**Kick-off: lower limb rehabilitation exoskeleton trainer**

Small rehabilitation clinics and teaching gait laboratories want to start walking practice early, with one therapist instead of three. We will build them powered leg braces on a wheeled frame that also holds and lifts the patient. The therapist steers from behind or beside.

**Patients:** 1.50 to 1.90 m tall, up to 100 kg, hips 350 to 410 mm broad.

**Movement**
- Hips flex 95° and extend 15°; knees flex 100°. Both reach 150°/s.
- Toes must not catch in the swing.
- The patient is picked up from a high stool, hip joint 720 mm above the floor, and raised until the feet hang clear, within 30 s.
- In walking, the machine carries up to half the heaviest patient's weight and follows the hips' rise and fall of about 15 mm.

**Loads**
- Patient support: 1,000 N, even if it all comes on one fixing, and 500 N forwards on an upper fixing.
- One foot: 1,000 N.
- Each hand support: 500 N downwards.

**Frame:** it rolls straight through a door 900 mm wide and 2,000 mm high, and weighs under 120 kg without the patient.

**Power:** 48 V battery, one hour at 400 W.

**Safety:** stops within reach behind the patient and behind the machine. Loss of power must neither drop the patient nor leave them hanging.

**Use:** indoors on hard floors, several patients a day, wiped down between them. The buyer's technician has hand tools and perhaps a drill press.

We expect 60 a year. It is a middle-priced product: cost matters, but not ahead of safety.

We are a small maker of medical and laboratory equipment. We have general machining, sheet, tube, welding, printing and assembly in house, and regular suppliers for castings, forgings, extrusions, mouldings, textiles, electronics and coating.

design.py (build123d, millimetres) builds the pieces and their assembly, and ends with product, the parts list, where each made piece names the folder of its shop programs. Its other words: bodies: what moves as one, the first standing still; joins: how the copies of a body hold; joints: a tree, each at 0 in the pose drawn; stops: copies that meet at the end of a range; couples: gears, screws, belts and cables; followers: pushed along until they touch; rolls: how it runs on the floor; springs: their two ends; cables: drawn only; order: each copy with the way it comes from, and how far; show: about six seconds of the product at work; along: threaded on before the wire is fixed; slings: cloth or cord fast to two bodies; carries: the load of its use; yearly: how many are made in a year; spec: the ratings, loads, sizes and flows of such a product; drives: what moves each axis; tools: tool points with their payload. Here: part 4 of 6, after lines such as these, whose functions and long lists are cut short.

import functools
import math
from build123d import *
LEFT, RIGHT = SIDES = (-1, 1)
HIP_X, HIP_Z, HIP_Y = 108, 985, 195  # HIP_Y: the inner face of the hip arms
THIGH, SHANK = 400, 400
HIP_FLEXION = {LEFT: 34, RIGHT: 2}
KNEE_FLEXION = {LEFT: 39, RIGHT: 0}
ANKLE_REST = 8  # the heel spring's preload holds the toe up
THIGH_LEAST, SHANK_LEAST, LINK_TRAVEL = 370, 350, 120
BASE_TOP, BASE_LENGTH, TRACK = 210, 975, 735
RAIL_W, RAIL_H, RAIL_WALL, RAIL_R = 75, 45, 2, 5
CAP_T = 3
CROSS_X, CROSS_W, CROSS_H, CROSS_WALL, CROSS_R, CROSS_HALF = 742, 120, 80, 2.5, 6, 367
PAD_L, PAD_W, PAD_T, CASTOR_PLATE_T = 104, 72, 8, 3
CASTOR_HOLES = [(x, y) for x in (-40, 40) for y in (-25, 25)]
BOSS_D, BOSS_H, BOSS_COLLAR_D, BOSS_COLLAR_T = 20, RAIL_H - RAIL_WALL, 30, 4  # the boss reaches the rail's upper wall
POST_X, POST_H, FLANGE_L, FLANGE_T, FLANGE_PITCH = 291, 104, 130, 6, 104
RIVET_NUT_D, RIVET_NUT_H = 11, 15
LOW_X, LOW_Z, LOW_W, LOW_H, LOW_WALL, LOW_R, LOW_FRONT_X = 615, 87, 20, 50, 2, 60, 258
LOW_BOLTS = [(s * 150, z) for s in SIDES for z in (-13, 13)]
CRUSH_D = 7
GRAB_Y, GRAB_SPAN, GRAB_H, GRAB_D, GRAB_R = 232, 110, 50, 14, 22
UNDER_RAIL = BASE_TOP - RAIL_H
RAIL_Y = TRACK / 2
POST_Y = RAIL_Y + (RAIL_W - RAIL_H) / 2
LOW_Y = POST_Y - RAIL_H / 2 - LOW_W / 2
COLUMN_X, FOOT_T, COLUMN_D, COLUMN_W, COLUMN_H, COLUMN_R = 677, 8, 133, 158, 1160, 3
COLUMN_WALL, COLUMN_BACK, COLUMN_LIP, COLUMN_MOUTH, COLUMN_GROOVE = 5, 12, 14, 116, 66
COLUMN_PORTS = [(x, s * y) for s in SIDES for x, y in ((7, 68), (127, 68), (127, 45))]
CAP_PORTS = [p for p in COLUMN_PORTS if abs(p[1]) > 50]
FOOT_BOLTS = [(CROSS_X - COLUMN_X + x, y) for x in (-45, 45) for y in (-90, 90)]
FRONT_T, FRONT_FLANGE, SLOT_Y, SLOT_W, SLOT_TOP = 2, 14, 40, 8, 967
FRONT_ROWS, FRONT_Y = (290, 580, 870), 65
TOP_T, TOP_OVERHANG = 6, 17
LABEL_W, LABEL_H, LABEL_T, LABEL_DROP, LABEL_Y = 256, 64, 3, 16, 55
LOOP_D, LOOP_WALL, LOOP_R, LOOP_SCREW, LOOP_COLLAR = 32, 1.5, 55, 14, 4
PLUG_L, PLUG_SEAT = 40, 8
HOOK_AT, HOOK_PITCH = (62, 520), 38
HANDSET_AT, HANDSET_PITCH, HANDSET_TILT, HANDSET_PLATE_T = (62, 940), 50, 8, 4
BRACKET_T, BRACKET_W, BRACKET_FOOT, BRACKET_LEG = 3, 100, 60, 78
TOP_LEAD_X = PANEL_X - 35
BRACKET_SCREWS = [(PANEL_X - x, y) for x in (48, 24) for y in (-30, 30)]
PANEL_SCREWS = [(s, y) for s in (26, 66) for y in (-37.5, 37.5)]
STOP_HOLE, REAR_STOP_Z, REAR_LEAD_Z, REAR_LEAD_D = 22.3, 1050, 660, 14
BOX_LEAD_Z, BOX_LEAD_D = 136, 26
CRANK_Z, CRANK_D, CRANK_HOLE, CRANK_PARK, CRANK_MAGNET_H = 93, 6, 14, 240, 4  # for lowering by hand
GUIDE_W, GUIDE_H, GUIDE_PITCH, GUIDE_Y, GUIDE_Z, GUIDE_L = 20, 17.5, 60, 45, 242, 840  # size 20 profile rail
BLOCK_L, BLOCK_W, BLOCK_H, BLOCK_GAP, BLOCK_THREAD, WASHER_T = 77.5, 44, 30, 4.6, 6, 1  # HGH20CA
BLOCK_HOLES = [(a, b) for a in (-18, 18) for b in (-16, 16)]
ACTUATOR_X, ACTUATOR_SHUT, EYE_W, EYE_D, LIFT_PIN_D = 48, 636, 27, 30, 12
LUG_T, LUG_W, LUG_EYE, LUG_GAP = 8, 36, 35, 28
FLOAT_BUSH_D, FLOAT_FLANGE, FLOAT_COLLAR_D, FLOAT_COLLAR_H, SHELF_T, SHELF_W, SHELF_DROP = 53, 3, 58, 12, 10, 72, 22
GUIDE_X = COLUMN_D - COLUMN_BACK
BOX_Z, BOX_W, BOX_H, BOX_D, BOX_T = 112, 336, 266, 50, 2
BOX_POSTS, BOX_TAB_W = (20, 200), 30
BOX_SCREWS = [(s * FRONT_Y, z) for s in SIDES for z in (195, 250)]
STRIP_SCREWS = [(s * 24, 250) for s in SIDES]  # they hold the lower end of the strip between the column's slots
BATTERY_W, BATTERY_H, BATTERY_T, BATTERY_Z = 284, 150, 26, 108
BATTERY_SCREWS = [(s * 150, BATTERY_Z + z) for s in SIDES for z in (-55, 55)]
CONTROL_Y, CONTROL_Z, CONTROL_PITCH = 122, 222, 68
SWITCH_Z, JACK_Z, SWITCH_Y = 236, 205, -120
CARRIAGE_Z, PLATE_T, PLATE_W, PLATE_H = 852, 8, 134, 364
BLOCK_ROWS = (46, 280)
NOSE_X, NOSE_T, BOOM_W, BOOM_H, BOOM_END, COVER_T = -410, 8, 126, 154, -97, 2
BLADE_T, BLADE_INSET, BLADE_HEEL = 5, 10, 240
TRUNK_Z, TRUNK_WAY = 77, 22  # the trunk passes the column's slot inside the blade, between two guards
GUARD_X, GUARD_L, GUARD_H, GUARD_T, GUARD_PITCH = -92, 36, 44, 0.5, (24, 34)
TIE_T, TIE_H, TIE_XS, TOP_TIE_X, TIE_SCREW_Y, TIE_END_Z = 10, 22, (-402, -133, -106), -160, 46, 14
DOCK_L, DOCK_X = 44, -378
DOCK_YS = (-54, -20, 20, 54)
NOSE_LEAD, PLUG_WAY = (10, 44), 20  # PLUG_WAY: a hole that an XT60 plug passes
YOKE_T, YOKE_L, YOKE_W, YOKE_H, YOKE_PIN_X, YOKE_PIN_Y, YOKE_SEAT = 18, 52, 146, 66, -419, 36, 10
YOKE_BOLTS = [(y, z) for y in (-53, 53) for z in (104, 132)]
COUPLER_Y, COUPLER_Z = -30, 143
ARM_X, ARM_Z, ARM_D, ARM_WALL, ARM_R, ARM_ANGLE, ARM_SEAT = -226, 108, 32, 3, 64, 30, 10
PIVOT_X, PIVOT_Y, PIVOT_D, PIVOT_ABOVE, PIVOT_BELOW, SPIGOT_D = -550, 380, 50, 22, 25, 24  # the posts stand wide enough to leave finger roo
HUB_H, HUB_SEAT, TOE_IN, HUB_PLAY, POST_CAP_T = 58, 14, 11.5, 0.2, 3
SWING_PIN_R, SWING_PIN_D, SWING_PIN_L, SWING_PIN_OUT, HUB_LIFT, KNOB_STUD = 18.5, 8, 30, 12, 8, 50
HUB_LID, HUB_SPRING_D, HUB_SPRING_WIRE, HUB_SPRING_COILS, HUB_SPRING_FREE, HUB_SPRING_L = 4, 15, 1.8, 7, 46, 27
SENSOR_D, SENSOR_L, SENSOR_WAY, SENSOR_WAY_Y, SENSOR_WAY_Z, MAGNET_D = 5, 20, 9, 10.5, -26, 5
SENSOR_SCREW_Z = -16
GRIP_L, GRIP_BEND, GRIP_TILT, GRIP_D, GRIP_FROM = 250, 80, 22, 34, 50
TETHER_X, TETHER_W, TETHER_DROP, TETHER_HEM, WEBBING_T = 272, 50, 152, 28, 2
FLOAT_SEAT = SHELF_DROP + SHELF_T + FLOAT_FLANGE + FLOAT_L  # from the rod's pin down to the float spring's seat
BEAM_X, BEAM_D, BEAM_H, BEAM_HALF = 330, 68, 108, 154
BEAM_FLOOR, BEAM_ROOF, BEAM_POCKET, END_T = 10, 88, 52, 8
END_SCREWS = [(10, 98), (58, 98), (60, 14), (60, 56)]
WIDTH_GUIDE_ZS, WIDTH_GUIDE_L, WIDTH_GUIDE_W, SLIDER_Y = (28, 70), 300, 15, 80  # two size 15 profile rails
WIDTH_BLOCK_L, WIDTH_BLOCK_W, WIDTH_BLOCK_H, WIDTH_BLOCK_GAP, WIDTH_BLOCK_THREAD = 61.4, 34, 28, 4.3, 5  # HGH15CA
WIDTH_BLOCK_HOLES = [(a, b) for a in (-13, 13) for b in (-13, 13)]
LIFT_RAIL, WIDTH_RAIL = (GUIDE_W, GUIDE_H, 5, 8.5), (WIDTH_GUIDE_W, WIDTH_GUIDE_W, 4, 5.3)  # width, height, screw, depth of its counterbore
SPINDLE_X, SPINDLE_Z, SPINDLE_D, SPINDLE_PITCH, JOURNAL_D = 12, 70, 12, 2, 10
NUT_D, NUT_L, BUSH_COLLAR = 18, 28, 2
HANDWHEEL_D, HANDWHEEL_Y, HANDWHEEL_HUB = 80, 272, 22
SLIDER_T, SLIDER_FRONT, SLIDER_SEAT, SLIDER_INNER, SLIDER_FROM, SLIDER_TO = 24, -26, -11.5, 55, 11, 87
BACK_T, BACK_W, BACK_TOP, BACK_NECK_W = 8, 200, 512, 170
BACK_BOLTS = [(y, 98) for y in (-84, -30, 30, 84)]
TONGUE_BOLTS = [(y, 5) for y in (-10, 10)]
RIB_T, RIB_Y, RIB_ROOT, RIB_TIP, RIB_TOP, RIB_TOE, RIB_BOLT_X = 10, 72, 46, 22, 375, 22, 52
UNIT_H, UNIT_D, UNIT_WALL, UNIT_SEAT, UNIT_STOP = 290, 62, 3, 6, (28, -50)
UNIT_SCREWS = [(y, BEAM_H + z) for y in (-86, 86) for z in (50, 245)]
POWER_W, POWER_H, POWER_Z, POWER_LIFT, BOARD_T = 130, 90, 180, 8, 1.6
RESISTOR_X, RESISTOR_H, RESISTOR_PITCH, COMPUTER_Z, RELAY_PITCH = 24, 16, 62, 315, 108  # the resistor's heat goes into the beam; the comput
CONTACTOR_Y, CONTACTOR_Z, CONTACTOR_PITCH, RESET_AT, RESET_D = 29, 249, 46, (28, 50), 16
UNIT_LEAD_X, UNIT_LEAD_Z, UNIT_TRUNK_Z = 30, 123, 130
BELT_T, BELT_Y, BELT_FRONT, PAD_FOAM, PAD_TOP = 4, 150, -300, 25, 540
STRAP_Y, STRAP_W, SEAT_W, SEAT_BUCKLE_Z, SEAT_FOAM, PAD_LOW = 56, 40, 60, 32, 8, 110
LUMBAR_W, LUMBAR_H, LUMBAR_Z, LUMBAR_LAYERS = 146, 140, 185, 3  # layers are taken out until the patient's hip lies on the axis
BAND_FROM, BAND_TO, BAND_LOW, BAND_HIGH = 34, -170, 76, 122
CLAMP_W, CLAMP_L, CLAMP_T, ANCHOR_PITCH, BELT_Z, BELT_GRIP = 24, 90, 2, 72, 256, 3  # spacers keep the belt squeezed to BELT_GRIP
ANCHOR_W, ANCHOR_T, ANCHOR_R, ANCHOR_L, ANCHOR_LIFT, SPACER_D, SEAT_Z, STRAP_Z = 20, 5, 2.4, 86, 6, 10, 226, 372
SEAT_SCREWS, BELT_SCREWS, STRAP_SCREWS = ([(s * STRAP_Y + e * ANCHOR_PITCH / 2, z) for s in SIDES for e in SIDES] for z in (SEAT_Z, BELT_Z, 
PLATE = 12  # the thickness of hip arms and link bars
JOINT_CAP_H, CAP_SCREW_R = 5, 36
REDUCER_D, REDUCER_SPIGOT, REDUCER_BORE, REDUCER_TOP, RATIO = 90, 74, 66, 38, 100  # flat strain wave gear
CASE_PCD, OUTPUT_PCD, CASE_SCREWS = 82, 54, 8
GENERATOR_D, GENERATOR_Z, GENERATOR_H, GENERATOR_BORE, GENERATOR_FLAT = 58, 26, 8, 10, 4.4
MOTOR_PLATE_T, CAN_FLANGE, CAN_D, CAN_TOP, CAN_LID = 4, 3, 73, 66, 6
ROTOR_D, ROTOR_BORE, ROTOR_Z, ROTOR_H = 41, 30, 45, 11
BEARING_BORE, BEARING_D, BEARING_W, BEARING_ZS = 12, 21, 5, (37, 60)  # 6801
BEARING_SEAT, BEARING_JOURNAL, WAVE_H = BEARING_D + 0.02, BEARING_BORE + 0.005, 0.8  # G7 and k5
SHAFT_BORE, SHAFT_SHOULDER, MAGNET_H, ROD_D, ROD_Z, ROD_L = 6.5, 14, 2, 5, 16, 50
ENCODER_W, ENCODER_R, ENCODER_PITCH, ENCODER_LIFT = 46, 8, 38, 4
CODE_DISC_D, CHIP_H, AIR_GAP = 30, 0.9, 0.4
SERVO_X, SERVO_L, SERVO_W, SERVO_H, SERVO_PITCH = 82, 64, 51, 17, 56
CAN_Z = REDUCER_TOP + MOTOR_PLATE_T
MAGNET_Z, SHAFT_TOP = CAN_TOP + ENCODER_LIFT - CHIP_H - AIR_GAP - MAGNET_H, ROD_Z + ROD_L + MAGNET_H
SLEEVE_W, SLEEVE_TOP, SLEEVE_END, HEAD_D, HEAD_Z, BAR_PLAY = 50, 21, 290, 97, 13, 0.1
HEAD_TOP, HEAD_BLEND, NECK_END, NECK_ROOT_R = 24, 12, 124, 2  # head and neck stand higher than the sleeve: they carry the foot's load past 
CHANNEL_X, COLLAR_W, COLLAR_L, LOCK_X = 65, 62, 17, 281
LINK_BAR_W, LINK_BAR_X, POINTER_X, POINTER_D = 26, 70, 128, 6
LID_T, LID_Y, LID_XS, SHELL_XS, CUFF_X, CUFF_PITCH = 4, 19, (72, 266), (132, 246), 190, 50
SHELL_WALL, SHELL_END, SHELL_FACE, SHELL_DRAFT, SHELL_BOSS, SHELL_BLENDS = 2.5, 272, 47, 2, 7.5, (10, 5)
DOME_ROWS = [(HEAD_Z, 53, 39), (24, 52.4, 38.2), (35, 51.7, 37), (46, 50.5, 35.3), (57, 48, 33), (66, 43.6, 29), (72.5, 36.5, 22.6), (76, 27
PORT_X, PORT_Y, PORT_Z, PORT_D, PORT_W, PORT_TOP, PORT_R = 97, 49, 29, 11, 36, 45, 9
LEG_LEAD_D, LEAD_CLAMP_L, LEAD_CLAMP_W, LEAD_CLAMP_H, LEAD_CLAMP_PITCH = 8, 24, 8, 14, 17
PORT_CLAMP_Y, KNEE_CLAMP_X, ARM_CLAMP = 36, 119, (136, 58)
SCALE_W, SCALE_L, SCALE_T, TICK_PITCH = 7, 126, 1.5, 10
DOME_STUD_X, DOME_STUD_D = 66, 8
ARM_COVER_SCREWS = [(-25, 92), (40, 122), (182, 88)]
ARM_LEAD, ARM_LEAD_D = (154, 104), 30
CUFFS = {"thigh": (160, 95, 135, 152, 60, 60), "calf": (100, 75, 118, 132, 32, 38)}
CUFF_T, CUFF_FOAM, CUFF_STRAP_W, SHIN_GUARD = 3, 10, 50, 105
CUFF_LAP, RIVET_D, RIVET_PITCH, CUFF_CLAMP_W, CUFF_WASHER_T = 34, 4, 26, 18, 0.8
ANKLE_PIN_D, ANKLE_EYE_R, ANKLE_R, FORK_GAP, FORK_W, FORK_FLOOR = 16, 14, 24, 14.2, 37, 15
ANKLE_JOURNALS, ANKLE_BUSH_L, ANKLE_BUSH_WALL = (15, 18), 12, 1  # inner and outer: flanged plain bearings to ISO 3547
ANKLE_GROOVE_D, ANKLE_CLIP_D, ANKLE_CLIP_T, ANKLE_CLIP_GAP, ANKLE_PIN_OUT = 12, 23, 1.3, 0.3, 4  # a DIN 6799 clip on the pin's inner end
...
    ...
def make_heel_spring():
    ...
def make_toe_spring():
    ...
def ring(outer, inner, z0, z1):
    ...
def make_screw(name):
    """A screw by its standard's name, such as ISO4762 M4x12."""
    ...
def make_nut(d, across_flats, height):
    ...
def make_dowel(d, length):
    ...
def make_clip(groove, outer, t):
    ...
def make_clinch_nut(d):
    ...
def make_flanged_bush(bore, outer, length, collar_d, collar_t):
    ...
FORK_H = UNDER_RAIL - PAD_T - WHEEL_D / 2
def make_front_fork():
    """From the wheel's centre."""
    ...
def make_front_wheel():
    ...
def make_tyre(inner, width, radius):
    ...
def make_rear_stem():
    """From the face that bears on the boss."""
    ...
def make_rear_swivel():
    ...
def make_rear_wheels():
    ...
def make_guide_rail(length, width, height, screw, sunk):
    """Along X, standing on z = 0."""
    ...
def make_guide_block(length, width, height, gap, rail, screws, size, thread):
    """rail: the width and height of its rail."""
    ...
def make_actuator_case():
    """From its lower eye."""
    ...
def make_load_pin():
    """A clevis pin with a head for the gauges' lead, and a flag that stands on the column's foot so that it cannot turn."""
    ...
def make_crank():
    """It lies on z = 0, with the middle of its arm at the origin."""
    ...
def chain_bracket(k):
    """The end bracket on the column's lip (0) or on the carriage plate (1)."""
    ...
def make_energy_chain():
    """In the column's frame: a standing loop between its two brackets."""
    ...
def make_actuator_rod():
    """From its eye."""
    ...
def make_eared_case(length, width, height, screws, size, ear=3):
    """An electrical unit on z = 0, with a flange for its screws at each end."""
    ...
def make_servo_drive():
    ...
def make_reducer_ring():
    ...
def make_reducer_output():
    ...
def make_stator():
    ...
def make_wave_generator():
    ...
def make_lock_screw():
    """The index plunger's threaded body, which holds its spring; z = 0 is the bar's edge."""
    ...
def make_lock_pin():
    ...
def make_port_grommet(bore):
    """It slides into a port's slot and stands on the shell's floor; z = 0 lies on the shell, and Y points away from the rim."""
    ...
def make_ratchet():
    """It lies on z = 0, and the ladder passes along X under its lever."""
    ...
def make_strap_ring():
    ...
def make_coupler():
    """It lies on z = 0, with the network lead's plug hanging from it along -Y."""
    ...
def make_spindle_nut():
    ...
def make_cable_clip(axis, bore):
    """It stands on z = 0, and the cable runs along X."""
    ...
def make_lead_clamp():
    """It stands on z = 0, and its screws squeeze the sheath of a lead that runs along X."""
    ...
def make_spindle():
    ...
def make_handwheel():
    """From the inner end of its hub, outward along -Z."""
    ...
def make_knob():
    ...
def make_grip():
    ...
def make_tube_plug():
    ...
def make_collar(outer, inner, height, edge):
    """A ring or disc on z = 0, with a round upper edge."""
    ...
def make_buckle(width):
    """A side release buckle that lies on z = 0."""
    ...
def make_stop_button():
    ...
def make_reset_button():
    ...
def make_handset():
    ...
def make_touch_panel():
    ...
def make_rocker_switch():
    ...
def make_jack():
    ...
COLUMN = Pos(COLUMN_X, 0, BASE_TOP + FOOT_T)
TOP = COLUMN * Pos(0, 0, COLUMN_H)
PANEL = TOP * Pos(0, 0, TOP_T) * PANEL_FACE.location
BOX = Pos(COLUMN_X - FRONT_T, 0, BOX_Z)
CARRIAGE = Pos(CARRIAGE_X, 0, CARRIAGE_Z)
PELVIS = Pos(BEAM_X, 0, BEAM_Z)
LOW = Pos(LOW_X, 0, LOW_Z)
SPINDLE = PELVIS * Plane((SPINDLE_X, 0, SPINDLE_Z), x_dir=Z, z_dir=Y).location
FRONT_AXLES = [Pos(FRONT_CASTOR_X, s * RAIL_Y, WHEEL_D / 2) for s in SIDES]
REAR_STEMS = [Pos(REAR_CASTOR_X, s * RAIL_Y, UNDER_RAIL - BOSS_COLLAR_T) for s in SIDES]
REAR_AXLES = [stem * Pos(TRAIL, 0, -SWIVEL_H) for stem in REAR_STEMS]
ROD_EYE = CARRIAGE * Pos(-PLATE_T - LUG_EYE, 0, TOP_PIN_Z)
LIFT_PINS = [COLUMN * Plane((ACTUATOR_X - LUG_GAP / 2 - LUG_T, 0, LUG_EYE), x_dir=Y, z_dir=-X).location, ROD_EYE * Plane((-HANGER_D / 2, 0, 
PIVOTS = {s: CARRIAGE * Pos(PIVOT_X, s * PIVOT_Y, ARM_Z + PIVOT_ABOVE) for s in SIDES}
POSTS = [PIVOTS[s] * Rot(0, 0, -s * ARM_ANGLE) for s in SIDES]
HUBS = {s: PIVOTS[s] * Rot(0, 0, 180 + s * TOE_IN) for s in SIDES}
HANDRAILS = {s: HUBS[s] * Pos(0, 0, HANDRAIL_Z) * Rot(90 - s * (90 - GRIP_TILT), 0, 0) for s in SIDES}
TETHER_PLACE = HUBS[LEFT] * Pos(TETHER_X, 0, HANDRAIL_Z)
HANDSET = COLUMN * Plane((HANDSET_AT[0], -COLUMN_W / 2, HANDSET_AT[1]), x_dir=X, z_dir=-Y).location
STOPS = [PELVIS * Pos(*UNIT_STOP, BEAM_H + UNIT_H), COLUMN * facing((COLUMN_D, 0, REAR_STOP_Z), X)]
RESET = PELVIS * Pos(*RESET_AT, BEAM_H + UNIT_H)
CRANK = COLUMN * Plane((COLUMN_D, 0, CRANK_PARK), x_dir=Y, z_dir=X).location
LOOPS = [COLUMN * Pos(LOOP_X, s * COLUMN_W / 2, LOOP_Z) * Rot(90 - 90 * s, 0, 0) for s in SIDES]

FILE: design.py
PLUGS = [COLUMN * Plane(p, x_dir=X, z_dir=p[1] * Y).location for p in LOOP_ENDS]
GUARDS = [CARRIAGE * Plane((GUARD_X, s * BLADE_T / 2 - SLOT_Y, TRUNK_Z), x_dir=X, z_dir=s * Y).location for s in SIDES]
COUPLER = CARRIAGE * Plane((NOSE_X - YOKE_T, COUPLER_Y, COUPLER_Z), x_dir=-Y, z_dir=-X).location


def forward(side, degrees):
    """Swings what hangs from a leg's joint toward the front."""
    return Rot(0, 0, side * degrees)


HIPS = {s: Plane((HIP_X, s * HIP_Y, HIP_Z), x_dir=-Z, z_dir=s * Y).location for s in SIDES}
THIGHS = {s: HIPS[s] * forward(s, HIP_FLEXION[s]) for s in SIDES}
KNEES = {s: THIGHS[s] * Pos(THIGH, 0, 0) for s in SIDES}
SHANKS = {s: KNEES[s] * forward(s, -KNEE_FLEXION[s]) for s in SIDES}
ANKLES = {s: SHANKS[s] * Pos(SHANK, 0, 0) for s in SIDES}
FEET = {s: ANKLES[s] * forward(s, ANKLE_REST) for s in SIDES}
LINKS = [THIGHS[LEFT], SHANKS[LEFT], THIGHS[RIGHT], SHANKS[RIGHT]]
LINK_SIDES = [LEFT, LEFT, RIGHT, RIGHT]
OUTPUTS = [HIPS[LEFT], KNEES[LEFT], HIPS[RIGHT], KNEES[RIGHT]]
BAR_ENDS = [KNEES[LEFT], ANKLES[LEFT], KNEES[RIGHT], ANKLES[RIGHT]]


def handed(side, middle):
    """Turns a piece that is drawn for the left leg over for the right one, about the height of its middle."""
    return Location() if side == LEFT else Pos(0, 0, 2 * middle) * Rot(180, 0, 0)


def cuff_place(link, side, kind, turn_over):
    """A cuff's frame on its link. On the right leg the wrap is turned about its own middle, and shell and strap end for end."""
    place = link * Plane((CUFF_X, 0, UNDERSIDE - LID_T), x_dir=Y, z_dir=-X).location
    if side == LEFT:
        return place
    return place * (Pos(0, CUFFS[kind][3], 0) * Rot(0, 0, 180) if turn_over else Rot(0, 180, 0))


CUFF_PLACES = [(cuff_place(link, s, kind, False), kind) for link, s, kind in zip(LINKS, LINK_SIDES, list(CUFFS) * 2)]
LOCKS = [link * Plane((LOCK_X, -s * LINK_BAR_W / 2, PLATE / 2), x_dir=Z, z_dir=-s * Y).location for link, s in zip(LINKS, LINK_SIDES)]
PORTS = [{e: link * Plane((PORT_X, e * PORT_Y, PORT_Z), x_dir=-e * X, z_dir=e * Y).location for e in SIDES} for link in LINKS]
LEAD_CLAMPS = [*(link * Pos(PORT_X, -s * PORT_CLAMP_Y, SLEEVE_TOP) * Rot(0, 0, 90) for link, s in zip(LINKS, LINK_SIDES)),  # inside the rear ports, on the knees' leads, and on the hip arms
               *(THIGHS[s] * Pos(KNEE_CLAMP_X, -s * LEAD_CLAMP_PITCH / 2, HEAD_TOP) for s in SIDES), *(HIPS[s] * Pos(x, -s * y, PLATE) for s in SIDES for x, y in down([ARM_CLAMP]))]
LOOM_CLIPS = [COLUMN * Plane((26, COLUMN_WALL - COLUMN_W / 2, 470), x_dir=Z, z_dir=Y).location, CARRIAGE * Plane((-240, BLADE_T / 2 - SLOT_Y, 36), x_dir=X, z_dir=Y).location]
WELLS = [FEET[s] * facing((0, e * s * SPRING_Y, PLATE / 2), X) for s in SIDES for e in SIDES]  # heel and toe of each foot
BINDINGS = {name: [FEET[s] * binding(name, s) for s in SIDES] for name in FOOT_STRAPS}
STIRRUPS = [BINDINGS[name][k] for k in (0, 1) for name in FOOT_STRAPS]
STRAP_GRIP = STIRRUP_T + FOOT_STRAP_T + STRAP_WASHER_T


def screws(frames, points, way):
    """Places for what stands on these points of each frame, with its head toward way."""
    return [frame * facing(p, way) for frame in (frames if isinstance(frames, list) else [frames]) for p in points]


def at_x(x, points):
    return [(x, y, z) for y, z in points]


def at_z(z, points):
    return [(x, y, z) for x, y in points]


def on_foot(side, points):
    return [(x, -side * y, z) for x, y, z in points]


SCREWS = {
    "Castor screw": ("ISO7380 M8x12", screws(FRONT_AXLES, at_z(FORK_H - CASTOR_PLATE_T, CASTOR_HOLES), -Z)),
    "Post screw": ("ISO4762 M8x20", screws(Location(), [(POST_X + e * FLANGE_PITCH / 2, s * RAIL_Y, UNDER_RAIL - FLANGE_T) for s in SIDES for e in SIDES], -Z)),
    "Low bar screw": ("ISO7380 M5x30", screws(LOW, at_x(-LOW_W / 2, LOW_BOLTS), -X)),
    "Column screw": ("ISO10642 M6x25", screws(COLUMN, at_z(-FOOT_T, COLUMN_PORTS), -Z)),
    "Foot bolt": ("ISO4762 M8x20", screws(COLUMN, FOOT_BOLTS, Z)),
    "Guide screw": ("ISO4762 M5x20", screws(COLUMN * Pos(LIFT_RAIL[-1] - GUIDE_H, 0, 0), GUIDE_SCREWS, -X)),
    "Width guide screw": ("ISO4762 M4x25", screws(PELVIS * Pos(WIDTH_RAIL[-1] - WIDTH_GUIDE_W, 0, 0), WIDTH_GUIDE_SCREWS, -X)),
    "Block screw": ("ISO4762 M5x14", screws(CARRIAGE, at_x(-PLATE_T - WASHER_T, BLOCK_SCREWS), -X)),
    "Collar screw": ("ISO7380 M5x8", [ROD_EYE * facing((0, s * FLOAT_COLLAR_D / 2, COLLAR_SCREW_Z), s * Y) for s in SIDES]),
    "Handle bolt": ("ISO4762 M8x20", screws(PLUGS, [(0, 0, PLUG_SEAT)], Z)),
    "Handle screw": ("ISO7380 M5x8", screws(LOOPS, LOOP_SCREWS, -X)),
    "Chain foot screw": ("ISO10642 M4x20", screws(COLUMN, at_x(0, CHAIN_FIXED_SCREWS), -X)),
    "Chain screw": ("ISO7380 M4x14", screws(CARRIAGE, at_x(0, CHAIN_MOVING_SCREWS), X)),
    "Guard screw": ("ISO7380 M3x5", screws(GUARDS, at_z(GUARD_T, GUARD_SCREWS[::3]), Z)),
    "Nose screw": ("ISO7380 M4x8", screws(CARRIAGE, at_x(NOSE_X, NOSE_SCREWS), -X)),
    "Sensor screw": ("ISO4026 M4x4", [post * facing(polar(PIVOT_D / 2, angle) + SENSOR_SCREW_Z * Z, polar(1, angle)) for post in POSTS for angle in SENSOR_ANGLES]),
    "Front screw": ("ISO7380 M4x8", screws(COLUMN, at_x(-FRONT_T, [(0, z) for z in FRONT_ROWS] + FRONT_SCREWS), -X)),
    "Cap screw": ("ISO10642 M6x16", screws(TOP, at_z(TOP_T, CAP_PORTS), Z)),
    "Label screw": ("ISO7380 M3x8", screws(TOP, [(-TOP_OVERHANG - LABEL_T, s * LABEL_Y, TOP_T / 2) for s in SIDES], -X)),
    "Bracket screw": ("ISO7380 M4x8", screws(TOP, at_z(TOP_T + BRACKET_T, BRACKET_SCREWS), Z)),
    "Panel screw": ("ISO7380 M4x8", screws(PANEL, at_z(-BRACKET_T, PANEL_SCREWS), -Z)),
    "Side screw": ("ISO10642 M4x10", screws(COLUMN * Pos(0, -HANDSET_PLATE_T, 0), HOOK_SCREWS + HANDSET_SCREWS, -Y)),
    "Box screw": ("ISO7380 M4x14", screws(BOX, at_x(-BOX_T, BOX_SCREWS), -X)),
    "Strip screw": ("ISO7380 M4x8", screws(BOX, at_x(-BOX_T, STRIP_SCREWS), -X)),
    "Battery screw": ("ISO7380 M4x8", screws(BOX, at_x(-BOX_T - 3, BATTERY_SCREWS + CONTROL_SCREWS), -X)),
    "Box front screw": ("ISO7380 M4x8", screws(BOX, [(-BOX_D, 0, z) for z in BOX_POSTS], -X)),
    "Cover screw": ("ISO7380 M4x8", screws(CARRIAGE, COVER_FLOOR_SCREWS, -Z) + [CARRIAGE * facing(p, p[1] * Y) for p in COVER_SIDE_SCREWS]),
    "Lid screw": ("ISO7380 M4x8", screws(CARRIAGE, [(TOP_TIE_X, s * TIE_SCREW_Y, BOOM_H + COVER_T) for s in SIDES], Z)),
    "Yoke bolt": ("ISO4762 M8x16", screws(CARRIAGE, at_x(NOSE_X - YOKE_T + YOKE_SEAT, YOKE_BOLTS), -X)),
    "Dock bolt": ("ISO4762 M8x25", screws(CARRIAGE, [(DOCK_X, y, BOOM_H - BLADE_INSET) for y in DOCK_YS], -Z)),
    "End screw": ("ISO7380 M5x16", [PELVIS * facing((x, s * (BEAM_HALF + END_T), z), s * Y) for s in SIDES for x, z in END_SCREWS]),
    "Slider screw": ("ISO4762 M4x40", [PELVIS * facing((SLIDER_SEAT, s * y, z), -X) for s in SIDES for y, z in SLIDER_SCREWS]),
    "Nut screw": ("ISO4026 M4x8", screws(PELVIS, [(SPINDLE_X, s * SLIDER_Y, SLIDER_TO - 1) for s in SIDES], Z)),
    "Handwheel screw": ("ISO4026 M4x8", screws(SPINDLE, [(JOURNAL_D / 2 + 7, 0, -HANDWHEEL_Y - 5)], X)),
    "Arm bolt": ("ISO4762 M8x30", [HIPS[s] * facing((x, -s * y, PLATE), Z) for s in SIDES for x, y in ARM_BOLTS]),
    "Arm cover screw": ("ISO7380 M3x16", [HIPS[s] * facing((x, -s * y, 0), -Z) for s in SIDES for x, y in down(ARM_COVER_SCREWS)]),
    "Back bolt": ("ISO10642 M6x20", screws(PELVIS, at_x(-BACK_T, BACK_BOLTS), -X)),
    "Tongue screw": ("ISO7380 M5x16", screws(PELVIS, at_x(-BACK_T, TONGUE_BOLTS), -X)),
    "Rib screw": ("ISO10642 M5x20", screws(PELVIS, at_x(-BACK_T, RIB_ON_PLATE), -X)),
    "Rib bolt": ("ISO4762 M6x35", screws(PELVIS, [(RIB_BOLT_X, s * RIB_Y, BEAM_H + RIB_TOE) for s in SIDES], Z)),
    "Unit screw": ("ISO4762 M3x12", screws(PELVIS, at_x(UNIT_SEAT, UNIT_SCREWS), X)),
    "Board screw": ("ISO7380 M3x16", screws(PELVIS, at_x(POWER_LIFT + BOARD_T, POWER_SCREWS), X)),
    "Relay screw": ("ISO7380 M3x10", screws(PELVIS, at_x(3, RELAY_SCREWS + CONTACTOR_SCREWS), X)),
    "Resistor screw": ("ISO7380 M3x10", screws(PELVIS, at_z(BEAM_H + 3, RESISTOR_SCREWS), Z)),
    "Computer screw": ("ISO7380 M3x10", screws(PELVIS, at_x(RIB_TIP + 3, COMPUTER_SCREWS), X)),
    "Harness screw": ("ISO7380 M5x12", screws(PELVIS, at_x(-BACK_T - BELT_GRIP - CLAMP_T, BELT_SCREWS), -X)),
    "Seat screw": ("ISO7380 M5x20", screws(PELVIS, at_x(-BACK_T - ANCHOR_LIFT - ANCHOR_T, SEAT_SCREWS + STRAP_SCREWS), -X)),
    "Case screw": ("ISO4762 M4x30", screws(LINKS, bolt_circle(CASE_PCD, CAN_Z + CAN_FLANGE), Z)),
    "Output screw": ("ISO7380 M5x20", screws(OUTPUTS, bolt_circle(OUTPUT_PCD, 0), -Z)),
    "Joint cap screw": ("ISO10642 M3x12", screws(OUTPUTS, at_z(-JOINT_CAP_H, CAP_SCREWS), -Z)),
    "Encoder screw": ("ISO7380 M3x10", screws(LINKS, at_z(CAN_TOP + ENCODER_LIFT + BOARD_T, ENCODER_SCREWS), Z)),
    "Servo screw": ("ISO7380 M3x8", screws(LINKS, at_z(HEAD_TOP + 3, SERVO_SCREWS), Z)),
    "Guide lid screw": ("ISO10642 M4x12", screws(LINKS, at_z(UNDERSIDE - LID_T, LID_SCREWS), -Z)),
    "Shell screw": ("ISO10642 M3x30", screws(LINKS, at_z(UNDERSIDE - LID_T, SHELL_SCREWS), -Z)),
    "Cuff screw": ("ISO10642 M4x16", screws(LINKS[::2], at_z(UNDERSIDE - LID_T - CUFF_T, CUFF_SCREWS), -Z)),
    "Calf screw": ("ISO7380 M4x16", screws(LINKS[1::2], at_z(UNDERSIDE - LID_T - CUFF_T - CUFF_WASHER_T, CUFF_SCREWS), -Z)),
    "Clamp screw": ("ISO7380 M3x20", screws(LEAD_CLAMPS, at_z(LEAD_CLAMP_H, LEAD_CLAMP_SCREWS), Z)),
    "Ankle screw": ("ISO10642 M6x25", screws(list(FEET.values()), at_x(ANKLE_H + TREAD_T, ANKLE_SCREWS), X)),
    "Cradle screw": ("ISO10642 M3x8", [p for s in SIDES for p in screws(FEET[s], on_foot(s, at_x(ANKLE_H - CRADLE_FLOOR, CRADLE_SCREWS)), -X)]),
    "Stirrup screw": ("ISO10642 M3x8", screws(STIRRUPS, STIRRUP_SCREWS, X)),
    "Strap screw": ("ISO7380 M5x8", [stirrup * facing((-STRAP_SCREW_H, 0, e * (STIRRUP_HALF - STIRRUP_T / 2 + STRAP_GRIP)), e * Z) for stirrup in STIRRUPS for e in SIDES]),
}


GROMMETS = {  # hole, bore, length, places; they are slit, and go in after the lead's plug has passed the bare hole
    "Top grommet": (REAR_LEAD_D, 10, TOP_T + BRACKET_T, [TOP * Pos(TOP_LEAD_X, 0, TOP_T + BRACKET_T)]),
    "Lead grommet": (REAR_LEAD_D, 10, 5, [COLUMN * facing((COLUMN_D, 0, REAR_LEAD_Z), X)]),
    "Trunk grommet": (PLUG_WAY, 17, 4, [CARRIAGE * facing((NOSE_X, *NOSE_LEAD), -X), PELVIS * facing((UNIT_D, 0, UNIT_TRUNK_Z), X)]),
    "Leg grommet": (PLUG_WAY, 12, 4, [PELVIS * facing((UNIT_LEAD_X, s * BACK_W / 2, UNIT_LEAD_Z), s * Y) for s in SIDES]),
    "Arm grommet": (ARM_LEAD_D, 27, PLATE, [HIPS[s] * facing((x, -s * y, 0), -Z) for s in SIDES for x, y in down([ARM_LEAD])]),
    "Box grommet": (BOX_LEAD_D, 23, 5, [COLUMN * facing((-FRONT_T - BOX_T, 0, BOX_LEAD_Z), -X)]),
    "Sensor grommet": (SENSOR_WAY, 7, ARM_WALL, [CARRIAGE * facing((ARM_X, 0, ARM_Z - ARM_D / 2), -Z)]),
}


def grommets(name):
    hole, bore, length, places = GROMMETS[name]
    return copies(make_flanged_bush(bore, hole + 0.4, length, hole + 4, 1.5), places)


def fitted(name):
    standard, places = SCREWS[name]
    return [place * make_screw(standard) for place in places]


def copies(shape, places):
    return [place * shape for place in places]


def under(name, depth):
    """Places this far down the shanks of those screws, facing their heads."""
    return [place * Pos(0, 0, -depth) for place in SCREWS[name][1]]


if __name__ == "__main__":
    insert = ring(4, 3, -4, 0)
    thigh_cuffs, calf_cuffs = ([[cuff_place(links[s], s, kind, turn) for s in SIDES] for turn in (False, True)] for links, kind in ((THIGHS, "thigh"), (SHANKS, "calf")))
    on_box = lambda y, z: BOX * Plane((-BOX_T, y, z), x_dir=Y, z_dir=-X).location
    on_back = lambda x, z, y=0: PELVIS * Plane((x, y, z), x_dir=Y, z_dir=X).location
    lift_guide = lambda s, z: Plane((COLUMN_X + GUIDE_X, s * GUIDE_Y, z), x_dir=Z, z_dir=-X).location
    width_guide = lambda y, z: PELVIS * Plane((BEAM_POCKET, y, z), x_dir=Y, z_dir=-X).location
    on_front = lambda x, y, z: PELVIS * Plane((x, y, z), x_dir=-Y, z_dir=-X).location
    on_cuff = lambda place, point, way: place * Plane(point, x_dir=Z, z_dir=way).location
    assembly = Compound(children=[
        *copies(make_cross_member(), [Pos(CROSS_X, 0, BASE_TOP - CROSS_H / 2)]),  # Cross member
        *copies(make_side_rail(), [Pos(0, s * RAIL_Y, BASE_TOP - RAIL_H / 2) for s in SIDES]),  # Side rail
        *copies(make_rail_cap(), [Pos(x, s * RAIL_Y, BASE_TOP - RAIL_H / 2) * Plane.YZ.location for s in SIDES for x in (0, BASE_LENGTH - CAP_T)] + [Pos(POST_X, s * POST_Y, UNDER_RAIL - FLANGE_T - POST_H - CAP_T) for s in SIDES]),  # Rail cap
        *copies(make_cross_cap(), [Plane((CROSS_X, s * CROSS_HALF, UNDER_RAIL), x_dir=-s * X, z_dir=s * Y).location for s in SIDES]),  # Cross cap
        *copies(make_castor_pad(), [axle * Pos(0, 0, FORK_H) for axle in FRONT_AXLES]),  # Castor pad
        *copies(make_castor_boss(), [stem * Pos(0, 0, BOSS_COLLAR_T) for stem in REAR_STEMS]),  # Castor boss
        *copies(make_foot_sleeve(), under("Foot bolt", FOOT_T + CROSS_H)),  # Foot sleeve
        *copies(ring(RIVET_NUT_D, 8, -RIVET_NUT_H, 0), under("Post screw", FLANGE_T) + PLUGS),  # Rivet nut
        *copies(make_post_flange(), [Pos(POST_X, s * RAIL_Y, UNDER_RAIL - FLANGE_T) for s in SIDES]),  # Post flange
        *copies(make_drop_post(), [Pos(POST_X, s * POST_Y, UNDER_RAIL - FLANGE_T - POST_H) for s in SIDES]),  # Drop post
        LOW * make_low_bar(),  # Low bar-1
        *copies(make_bar_cap(), [Pos(LOW_FRONT_X - CAP_T, s * LOW_Y, LOW_Z) * Plane.YZ.location for s in SIDES]),  # Bar cap
        *copies(make_grab_handle(), [LOW * Pos(0, s * GRAB_Y, LOW_H / 2) for s in SIDES]),  # Grab handle
        *copies(make_front_fork(), FRONT_AXLES),  # Front fork
        *copies(make_front_wheel(), FRONT_AXLES),  # Front wheel
        *copies(make_tyre(94, 32, 9), FRONT_AXLES),  # Front tyre
        *copies(make_rear_stem(), REAR_STEMS),  # Rear stem
        *copies(make_rear_swivel(), REAR_STEMS),  # Rear swivel
        *copies(make_rear_wheels(), REAR_AXLES),  # Rear wheel
        *copies(make_tyre(108, 20, 5), [axle * Pos(0, e * 28, 0) for axle in REAR_AXLES for e in SIDES]),  # Rear tyre
        COLUMN * make_column(),  # Column-1
        COLUMN * make_column_foot(),  # Column foot-1
        *copies(make_lug(), [COLUMN * Pos(ACTUATOR_X + s * (LUG_GAP + LUG_T) / 2, 0, LUG_EYE) * Plane.YZ.location for s in SIDES]),  # Lug
        LIFT_PINS[0] * make_load_pin(),  # Load pin-1
        LIFT_PINS[1] * make_lift_pin(),  # Lift pin-1
        *copies(make_clip(9, 18.5, 1.1), [pin * Pos(0, 0, -grip - 1.1) for pin, grip in zip(LIFT_PINS, (LOAD_PIN_GRIP, LIFT_PIN_GRIP))]),  # Lift clip
        COLUMN * Pos(ACTUATOR_X, 0, LUG_EYE) * make_actuator_case(),  # Actuator case-1
        ROD_EYE * make_actuator_rod(),  # Actuator rod-1
        ROD_EYE * make_float_hanger(),  # Float hanger-1
        ROD_EYE * make_float_collar(),  # Float collar-1
        ROD_EYE * Pos(0, 0, -FLOAT_SEAT) * make_float_spring(),  # Float spring-1
        ROD_EYE * Pos(0, 0, -SHELF_DROP - SHELF_T) * make_float_bush(),  # Float bush-1
        ROD_EYE * Pos(0, 0, -SHELF_DROP) * make_float_shelf(),  # Float shelf-1
        COLUMN * facing((COLUMN_D, 0, CRANK_Z), X) * make_flanged_bush(0, CRANK_HOLE + 0.4, 5, CRANK_HOLE + 4, 1.5),  # Lowering plug-1
        CRANK * ring(20, 0, 0, CRANK_MAGNET_H),  # Crank magnet-1
        CRANK * Pos(0, 0, CRANK_MAGNET_H) * make_crank(),  # Lowering crank-1
        COLUMN * chain_bracket(0),  # Chain foot-1
        COLUMN * make_energy_chain(),  # Energy chain-1
        COLUMN * chain_bracket(1),  # Chain head-1
        *copies(make_guide_rail(GUIDE_L, *LIFT_RAIL), [lift_guide(s, BASE_TOP + FOOT_T + GUIDE_Z + GUIDE_L / 2) for s in SIDES]),  # Lift guide
        *copies(make_guide_block(BLOCK_L, BLOCK_W, BLOCK_H, BLOCK_GAP, LIFT_RAIL[:2], BLOCK_HOLES, 5, BLOCK_THREAD), [lift_guide(s, CARRIAGE_Z + row) for s in SIDES for row in BLOCK_ROWS]),  # Guide block
        COLUMN * make_column_front(),  # Column front-1
        COLUMN * make_centre_bar(),  # Centre bar-1
        TOP * make_column_cap(),  # Column cap-1
        TOP * Pos(-TOP_OVERHANG, 0, TOP_T / 2) * Plane.YZ.location * make_label_plate(),  # Label plate-1
        *copies(make_loop_handle(), LOOPS),  # Loop handle
        *copies(make_handle_plug(), PLUGS),  # Handle plug
        *copies(make_collar(LOOP_D + 2 * LOOP_COLLAR, LOOP_D + 0.3, LOOP_COLLAR, LOOP_COLLAR - 1), PLUGS),  # Handle collar
        TOP * Pos(0, 0, TOP_T) * make_panel_bracket(),  # Panel bracket-1
        PANEL * make_touch_panel(),  # Touch panel-1
        HANDSET * make_handset_plate(),  # Handset plate-1
        HANDSET * Pos(0, 0, HANDSET_PLATE_T) * Rot(0, 0, HANDSET_TILT) * make_handset(),  # Handset-1
        COLUMN * Plane((HOOK_AT[0], -COLUMN_W / 2, HOOK_AT[1]), x_dir=X, z_dir=-Y).location * make_cable_hook(),  # Cable hook-1
        *copies(make_stop_button(), STOPS),  # Stop button
        *copies(make_nut(22, 26, 4), [stop * Pos(0, 0, -wall - 4) for stop, wall in zip(STOPS, (UNIT_WALL, COLUMN_BACK / 2))]),  # Stop nut
        BOX * make_box_back(),  # Box back-1
        BOX * make_box_front(),  # Box front-1

        *copies(make_clinch_nut(4), screws(BOX, at_x(0, BATTERY_SCREWS + CONTROL_SCREWS), X) + screws(COLUMN, at_x(0, STRIP_NUTS), X)),  # Clinch nut
        *copies(ring(STANDOFF_D, 4, 0, BOX_D - BOX_T), screws(BOX, [(0, 0, z) for z in BOX_POSTS], -X)),  # Box standoff
        on_box(0, BATTERY_Z) * make_eared_case(BATTERY_W, BATTERY_H, BATTERY_T, [(y, z - BATTERY_Z) for y, z in BATTERY_SCREWS], 4),  # Battery-1
        on_box(CONTROL_Y, CONTROL_Z) * make_eared_case(56, 64, 34, [(y - CONTROL_Y, 0) for y, _ in CONTROL_SCREWS], 4),  # Lift controller-1
        BOX * Plane((0, SWITCH_Y, SWITCH_Z), x_dir=Y, z_dir=X).location * make_rocker_switch(),  # Main switch-1
        BOX * facing((0, SWITCH_Y, JACK_Z), X) * make_jack(),  # Charging socket-1
        BOX * facing((-BOX_T, SWITCH_Y, JACK_Z), -X) * make_nut(8, 11, 2.5),  # Socket nut-1
        *copies(ring(CRUSH_D, 5.2, -LOW_W, 0), under("Low bar screw", 0)),  # Crush sleeve
        *copies(make_nut(5, 8, 4.7), screws(LOW, at_x(LOW_W / 2 + BOX_T, LOW_BOLTS), X)),  # Low bar nut
        CARRIAGE * make_carriage_plate(),  # Carriage plate-1
        *copies(make_blade(), [CARRIAGE * Pos(0, s * SLOT_Y, 0) for s in SIDES]),  # Blade
        *copies(make_trunk_guard(), GUARDS),  # Trunk guard
        *copies(make_tie(), [CARRIAGE * Pos(x, 0, 0) for x in TIE_XS] + [CARRIAGE * Pos(TOP_TIE_X, 0, BOOM_H) * Rot(180, 0, 0)]),  # Tie
        CARRIAGE * Pos(NOSE_X, 0, 0) * make_nose_plate(),  # Nose plate-1
        CARRIAGE * Pos(NOSE_X, 0, 0) * make_nose_cover(),  # Nose cover-1
        CARRIAGE * Pos(NOSE_X + NOSE_T, 0, BOOM_H) * make_dock_plate(),  # Dock plate-1
        CARRIAGE * make_left_boom_cover(),  # Left boom cover-1
        CARRIAGE * make_right_boom_cover(),  # Right boom cover-1
        CARRIAGE * Pos(0, 0, BOOM_H) * make_boom_lid(),  # Boom lid-1
        CARRIAGE * Pos(NOSE_X, 0, BOOM_H + COVER_T) * make_dock_yoke(),  # Dock yoke-1
        COUPLER * make_coupler(),  # Network coupler-1
        *copies(make_dowel(8, 20), [PELVIS * Pos(x, y, -12) for x, y, _ in PINS_ON_BEAM]),  # Dock pin
        CARRIAGE * Pos(ARM_X, 0, ARM_Z) * make_rail_arm(),  # Rail arm-1
        *copies(make_rail_post(), POSTS),  # Rail post
        *copies(make_collar(PIVOT_D, 0, POST_CAP_T, 1), screws(POSTS, [(0, 0, -PIVOT_ABOVE - PIVOT_BELOW)], -Z)),  # Post cap
        *copies(make_dowel(SWING_PIN_D, SWING_PIN_L), [post * Pos(0, e * SWING_PIN_R, SWING_PIN_OUT - SWING_PIN_L) for post in POSTS for e in SIDES]),  # Swing pin
        *copies(ring(SENSOR_D, 0, -SENSOR_L, -0.3), [post * Pos(polar(SWING_PIN_R, angle)) for post in POSTS for angle in SENSOR_ANGLES]),  # Rail sensor
        *copies(make_hub_spring(), [post * Pos(0, 0, HUB_CEILING - HUB_SPRING_L) for post in POSTS]),  # Hub spring
        *copies(make_rail_hub(), HUBS.values()),  # Rail hub
        *copies(ring(MAGNET_D, 0, 0, MAGNET_H), [hub * Pos(SWING_PIN_R, 0, 0) for hub in HUBS.values()]),  # Rail magnet
        *copies(make_handrail(), HANDRAILS.values()),  # Handrail
        *copies(make_grip(), HANDRAILS.values()),  # Grip
        *copies(make_tube_plug(), [rail * facing(GRIP_TIP, polar(1, GRIP_BEND)) for rail in HANDRAILS.values()]),  # Tube plug
        *copies(make_knob(), [pivot * Pos(0, 0, HUB_H) for pivot in PIVOTS.values()]),  # Knob
        TETHER_PLACE * make_tether(),  # Tether-1
        PELVIS * make_pelvis_beam(),  # Pelvis beam-1
        *copies(make_guide_rail(WIDTH_GUIDE_L, *WIDTH_RAIL), [width_guide(0, z) for z in WIDTH_GUIDE_ZS]),  # Width guide
        *copies(make_guide_block(WIDTH_BLOCK_L, WIDTH_BLOCK_W, WIDTH_BLOCK_H, WIDTH_BLOCK_GAP, WIDTH_RAIL[:2], WIDTH_BLOCK_HOLES, 4, WIDTH_BLOCK_THREAD),
                [width_guide(s * SLIDER_Y, z) for s in SIDES for z in WIDTH_GUIDE_ZS]),  # Width block
        *copies(make_end_plate(), [PELVIS * Pos(0, s * (BEAM_HALF + END_T / 2), 0) * Plane.XZ.location for s in SIDES]),  # End plate
        *copies(make_flanged_bush(JOURNAL_D, JOURNAL_D + 2.04, END_T, 15, BUSH_COLLAR), [SPINDLE * facing((0, 0, s * BEAM_HALF), -s * Z) for s in SIDES]),  # Spindle bush
        SPINDLE * make_spindle(),  # Spindle-1
        *copies(make_spindle_nut(), [SPINDLE * Pos(0, 0, s * SLIDER_Y) for s in SIDES]),  # Spindle nut
        SPINDLE * Pos(0, 0, -HANDWHEEL_Y) * make_handwheel(),  # Handwheel-1
        PELVIS * make_left_slider(),  # Left slider-1
        PELVIS * make_right_slider(),  # Right slider-1
        *copies(make_dowel(6, 24), [HIPS[s] * Pos(x, -s * y, -12) for s in SIDES for x, y in ARM_PINS]),  # Arm pin
        *copies(make_hip_arm(), [HIPS[s] * handed(s, PLATE / 2) for s in SIDES]),  # Hip arm
        HIPS[LEFT] * Pos(0, 0, PLATE) * make_left_arm_cover(),  # Left arm cover-1
        HIPS[RIGHT] * Pos(0, 0, PLATE) * make_right_arm_cover(),  # Right arm cover-1
        *copies(insert, under("Arm cover screw", PLATE)),  # Arm cover insert
        PELVIS * make_back_plate(),  # Back plate-1
        *copies(make_back_rib(), [PELVIS * Pos(0, s * RIB_Y, 0) for s in SIDES]),  # Back rib
        PELVIS * make_back_shell(),  # Back shell-1
        on_back(POWER_LIFT, POWER_Z) * make_power_board(),  # Power board-1
        *copies(ring(6, 3.2, -POWER_LIFT, 0), under("Board screw", BOARD_T)),  # Board spacer
        PELVIS * Pos(RESISTOR_X, 0, BEAM_H) * Rot(0, 0, 90) * make_eared_case(50, 28, RESISTOR_H, [(y, 0) for _, y in RESISTOR_SCREWS], 3),  # Brake resistor-1
        on_back(RIB_TIP, COMPUTER_Z) * make_eared_case(100, 72, 26, [(y, 0) for y, _ in COMPUTER_SCREWS], 3),  # Computer-1
        on_back(0, COMPUTER_Z) * make_eared_case(96, 86, 18, [(y, 0) for y, _ in RELAY_SCREWS], 3),  # Safety relay-1
        *copies(make_eared_case(36, 36, 44, [(s * CONTACTOR_PITCH / 2, 0) for s in SIDES], 3), [on_back(0, CONTACTOR_Z, s * CONTACTOR_Y) for s in SIDES]),  # Contactor
        RESET * make_reset_button(),  # Reset button-1
        RESET * Pos(0, 0, -UNIT_WALL - 3) * make_nut(RESET_D, 19, 3),  # Reset nut-1
        PELVIS * make_waist_belt(),  # Waist belt-1
        *copies(make_belt_band(), [PELVIS * handed(s, (BAND_LOW + BAND_HIGH) / 2) for s in SIDES]),  # Belt band
        PELVIS * make_left_binding(),  # Left binding-1
        PELVIS * make_right_binding(),  # Right binding-1
        PELVIS * make_back_pad(),  # Back pad-1
        *copies(make_lumbar_pad(), [on_front(PAD_X - (k + 0.5) * PAD_FOAM, 0, LUMBAR_Z) for k in range(LUMBAR_LAYERS)]),  # Lumbar pad
        *copies(make_shoulder_strap(), [PELVIS * Pos(0, s * STRAP_Y, 0) for s in SIDES]),  # Shoulder strap
        *copies(make_shoulder_tab(), [PELVIS * Pos(0, s * STRAP_Y, 0) for s in SIDES]),  # Shoulder tab
        *copies(make_buckle(STRAP_W), [PELVIS * ADJUSTER.location * Pos(s * STRAP_Y, 0, WEBBING_T / 2) for s in SIDES]),  # Shoulder buckle
        *copies(make_seat_strap(), [PELVIS * Pos(0, s * STRAP_Y, 0) for s in SIDES]),  # Seat strap
        *copies(make_seat_pad(), [PELVIS * Pos(0, s * STRAP_Y, 0) for s in SIDES]),  # Seat pad
        *copies(make_buckle(SEAT_W), [on_front(STRAP_FRONT - WEBBING_T / 2, s * STRAP_Y, SEAT_BUCKLE_Z) for s in SIDES]),  # Seat buckle
        *copies(make_strap_clamp(), [on_front(-BACK_T - BELT_GRIP, s * STRAP_Y, BELT_Z) for s in SIDES]),  # Strap clamp
        *copies(ring(SPACER_D, 5.3, -BELT_GRIP, 0), under("Harness screw", CLAMP_T)),  # Belt spacer
        *copies(make_anchor_bar(), [on_front(-BACK_T - ANCHOR_LIFT, s * STRAP_Y, z) for z in (SEAT_Z, STRAP_Z) for s in SIDES]),  # Anchor bar
        *copies(ring(SPACER_D, 5.3, -ANCHOR_LIFT, 0), under("Seat screw", ANCHOR_T)),  # Anchor spacer
        TETHER_PLACE * Plane((0, TETHER_R - WEBBING_T / 2, -TETHER_DROP - 8), x_dir=X, z_dir=-Y).location * make_buckle(TETHER_W),  # Buckle-1
        PELVIS * Plane((BELT_FRONT - BELT_T / 2, 0, 90), x_dir=Z, z_dir=-X).location * make_buckle(TETHER_W),  # Belt buckle-1
        *copies(make_link_sleeve(), LINKS),  # Link sleeve
        *copies(make_guide_lid(), [link * Pos(0, 0, UNDERSIDE) for link in LINKS]),  # Guide lid
        *copies(make_reducer_ring(), LINKS),  # Reducer ring
        *copies(make_reducer_output(), OUTPUTS),  # Reducer output
        *copies(make_wave_generator(), LINKS),  # Wave generator
        *copies(make_motor_plate(), [link * Pos(0, 0, REDUCER_TOP) for link in LINKS]),  # Motor plate
        *copies(make_motor_can(), [link * Pos(0, 0, CAN_Z) for link in LINKS]),  # Motor can
        *copies(make_stator(), LINKS),  # Stator
        *copies(ring(ROTOR_D, ROTOR_BORE, ROTOR_Z, ROTOR_Z + ROTOR_H), LINKS),  # Rotor
        *copies(make_rotor_shaft(), [link * Pos(0, 0, GENERATOR_Z) for link in LINKS]),  # Rotor shaft
        *copies(ring(BEARING_D, 15.1, 0, BEARING_W), [link * Pos(0, 0, z) for link in LINKS for z in BEARING_ZS]),  # Outer ring
        *copies(ring(14.9, BEARING_BORE, 0, BEARING_W), [link * Pos(0, 0, z) for link in LINKS for z in BEARING_ZS]),  # Inner ring
        *copies(ring(BEARING_D - 0.5, 17, -WAVE_H, 0), [link * Pos(0, 0, BEARING_ZS[0]) for link in LINKS]),  # Wave spring
        *copies(ring(CODE_DISC_D, GENERATOR_BORE, MAGNET_Z, MAGNET_Z + MAGNET_H), LINKS),  # Rotor magnet
        *copies(make_dowel(ROD_D, ROD_L), [output * Pos(0, 0, ROD_Z) for output in OUTPUTS]),  # Encoder rod
        *copies(ring(ROD_D, 0, 0, MAGNET_H), [output * Pos(0, 0, ROD_Z + ROD_L) for output in OUTPUTS]),  # Output magnet
        *copies(ring(5, 3.2, -ENCODER_LIFT, 0), under("Encoder screw", BOARD_T)),  # Encoder spacer
        *copies(make_encoder_board(), [link * Pos(0, 0, CAN_TOP + ENCODER_LIFT + BOARD_T) * Rot(180, 0, 0) for link in LINKS]),  # Encoder board
        *copies(make_servo_drive(), [link * Pos(SERVO_X, 0, HEAD_TOP) for link in LINKS]),  # Servo drive
        *copies(make_joint_cap(), OUTPUTS),  # Joint cap
        *copies(make_link_shell(), LINKS),  # Link shell
        *copies(make_shell_floor(), [link * handed(e * s, HEAD_Z + SHELL_WALL / 2) for s in SIDES for link, e in ((THIGHS[s], -1), (SHANKS[s], -1), (SHANKS[s], 1))]),  # Shell floor
        *copies(make_lead_guide(), [THIGHS[s] * handed(s, HEAD_Z + SHELL_WALL / 2) for s in SIDES]),  # Lead guide
        *copies(insert, under("Shell screw", LID_T + SLEEVE_TOP - UNDERSIDE)),  # Shell insert
        *copies(make_length_scale(), [link * Pos(SCALE_X, 0, SHELL_FACE - SCALE_T) for link in LINKS]),  # Length scale
        *copies(make_status_lens(), LINKS),  # Status lens
        *copies(make_collar(DOME_STUD_D, 0, 1.5, 1), [link * Pos(DOME_STUD_X, 0, DOME_ROWS[-1][0]) for link in THIGHS.values()]),  # Dome stud
        *copies(make_port_grommet(0), [ports[s] for ports, s in zip(PORTS, LINK_SIDES)]),  # Port plug
        *copies(make_port_grommet(LEG_LEAD_D), [ports[-s] for ports, s in zip(PORTS, LINK_SIDES)]),  # Port grommet
        *copies(make_lock_screw(), LOCKS),  # Lock screw
        *copies(make_lock_pin(), LOCKS),  # Lock pin
        *copies(make_thigh_bar(), [KNEES[s] * handed(s, PLATE / 2) for s in SIDES]),  # Thigh bar
        *copies(make_shank_bar(), [ANKLES[s] * handed(s, PLATE / 2) for s in SIDES]),  # Shank bar
        *copies(make_dowel(POINTER_D, 40), [end * Pos(POINTER_X - least, 0, 1) for end, least in zip(BAR_ENDS, (THIGH_LEAST, SHANK_LEAST) * 2)]),  # Pointer
        *copies(make_thigh_cuff(), thigh_cuffs[0]),  # Thigh cuff
        *copies(make_thigh_pad(), thigh_cuffs[1]),  # Thigh pad
        *copies(make_thigh_strap(), thigh_cuffs[0]),  # Thigh strap
        *copies(make_calf_cuff(), calf_cuffs[0]),  # Calf cuff
        *copies(make_calf_pad(), calf_cuffs[1]),  # Calf pad
        *copies(make_calf_strap(), calf_cuffs[0]),  # Calf strap
        *copies(make_shin_strap(), calf_cuffs[1]),  # Shin strap
        *copies(make_cuff_clamp(), [on_cuff(place, (cuff_rivets(kind)[0][0], -WEBBING_T, 0), -Y) for place, kind in CUFF_PLACES]),  # Cuff clamp
        *copies(make_strap_ring(), [on_cuff(place, (-CUFFS[kind][2] - WEBBING_T, CUFFS[kind][3] / 2, 0), -X) for place, kind in CUFF_PLACES]
                + [on_cuff(place, (CUFFS[kind][1] + WEBBING_T, CUFFS[kind][3] / 2, 0), X) for place, kind in CUFF_PLACES[::2]]),  # Strap ring
        *copies(make_ankle_bush(ANKLE_JOURNALS[0]), screws(list(FEET.values()), [(0, 0, (PLATE - FORK_GAP) / 2)], Z)),  # Ankle bush
        *copies(make_ankle_bush(ANKLE_JOURNALS[1]), screws(list(FEET.values()), [(0, 0, (PLATE + FORK_GAP) / 2)], -Z)),  # Outer ankle bush
        *copies(make_ankle_bracket(), FEET.values()),  # Ankle bracket
        *copies(make_ankle_pin(), ANKLES.values()),  # Ankle pin
        *copies(make_clip(ANKLE_GROOVE_D, ANKLE_CLIP_D, ANKLE_CLIP_T), [ankle * Pos(0, 0, ANKLE_CLIP_Z - ANKLE_CLIP_T) for ankle in ANKLES.values()]),  # Ankle clip
        *copies(make_ankle_plunger(), WELLS),  # Ankle plunger
        *copies(make_heel_spring(), [well * Pos(0, 0, SPRING_SEAT) for well in WELLS[::2]]),  # Heel spring
        *copies(make_toe_spring(), [well * Pos(0, 0, SPRING_SEAT) for well in WELLS[1::2]]),  # Toe spring
        FEET[LEFT] * make_left_footplate(),  # Left footplate-1
        FEET[RIGHT] * make_right_footplate(),  # Right footplate-1
        *copies(make_sole(), [FEET[s] * handed(s, TREAD_MID) for s in SIDES]),  # Sole
        *copies(make_foot_cradle(), [FEET[s] * handed(s, TREAD_MID) for s in SIDES]),  # Foot cradle
        *copies(make_stirrup(), STIRRUPS),  # Stirrup
        *copies(make_clinch_nut(5), [place * Rot(180, 0, 0) for place in under("Strap screw", STRAP_GRIP)]),  # Stirrup nut
        *copies(ring(15, 5.3, -STRAP_WASHER_T, 0), under("Strap screw", 0)),  # Strap washer
        *copies(make_instep_strap(), BINDINGS["Instep strap"]),  # Instep strap
        *copies(make_toe_strap(), BINDINGS["Toe strap"]),  # Toe strap
        *copies(screwed_strap("Instep strap", ladder=True), BINDINGS["Instep strap"]),  # Instep ladder
        *copies(screwed_strap("Toe strap", ladder=True), BINDINGS["Toe strap"]),  # Toe ladder
        *copies(make_ratchet(), [BINDINGS[name][k] * Plane((-height - FOOT_STRAP_T / 2, 0, 0), x_dir=Z, z_dir=-X).location for k in (0, 1) for name, (_, _, height) in FOOT_STRAPS.items()]),  # Ratchet
        *grommets("Top grommet"),  # Top grommet
        *grommets("Lead grommet"),  # Lead grommet
        *grommets("Trunk grommet"),  # Trunk grommet
        *grommets("Leg grommet"),  # Leg grommet
        *grommets("Arm grommet"),  # Arm grommet
        *grommets("Box grommet"),  # Box grommet
        *grommets("Sensor grommet"),  # Sensor grommet
        *copies(make_lead_clamp(), LEAD_CLAMPS),  # Cable clamp
        *copies(make_cable_clip(LOOM_AXIS, LOOM_BORE), LOOM_CLIPS),  # Loom clip
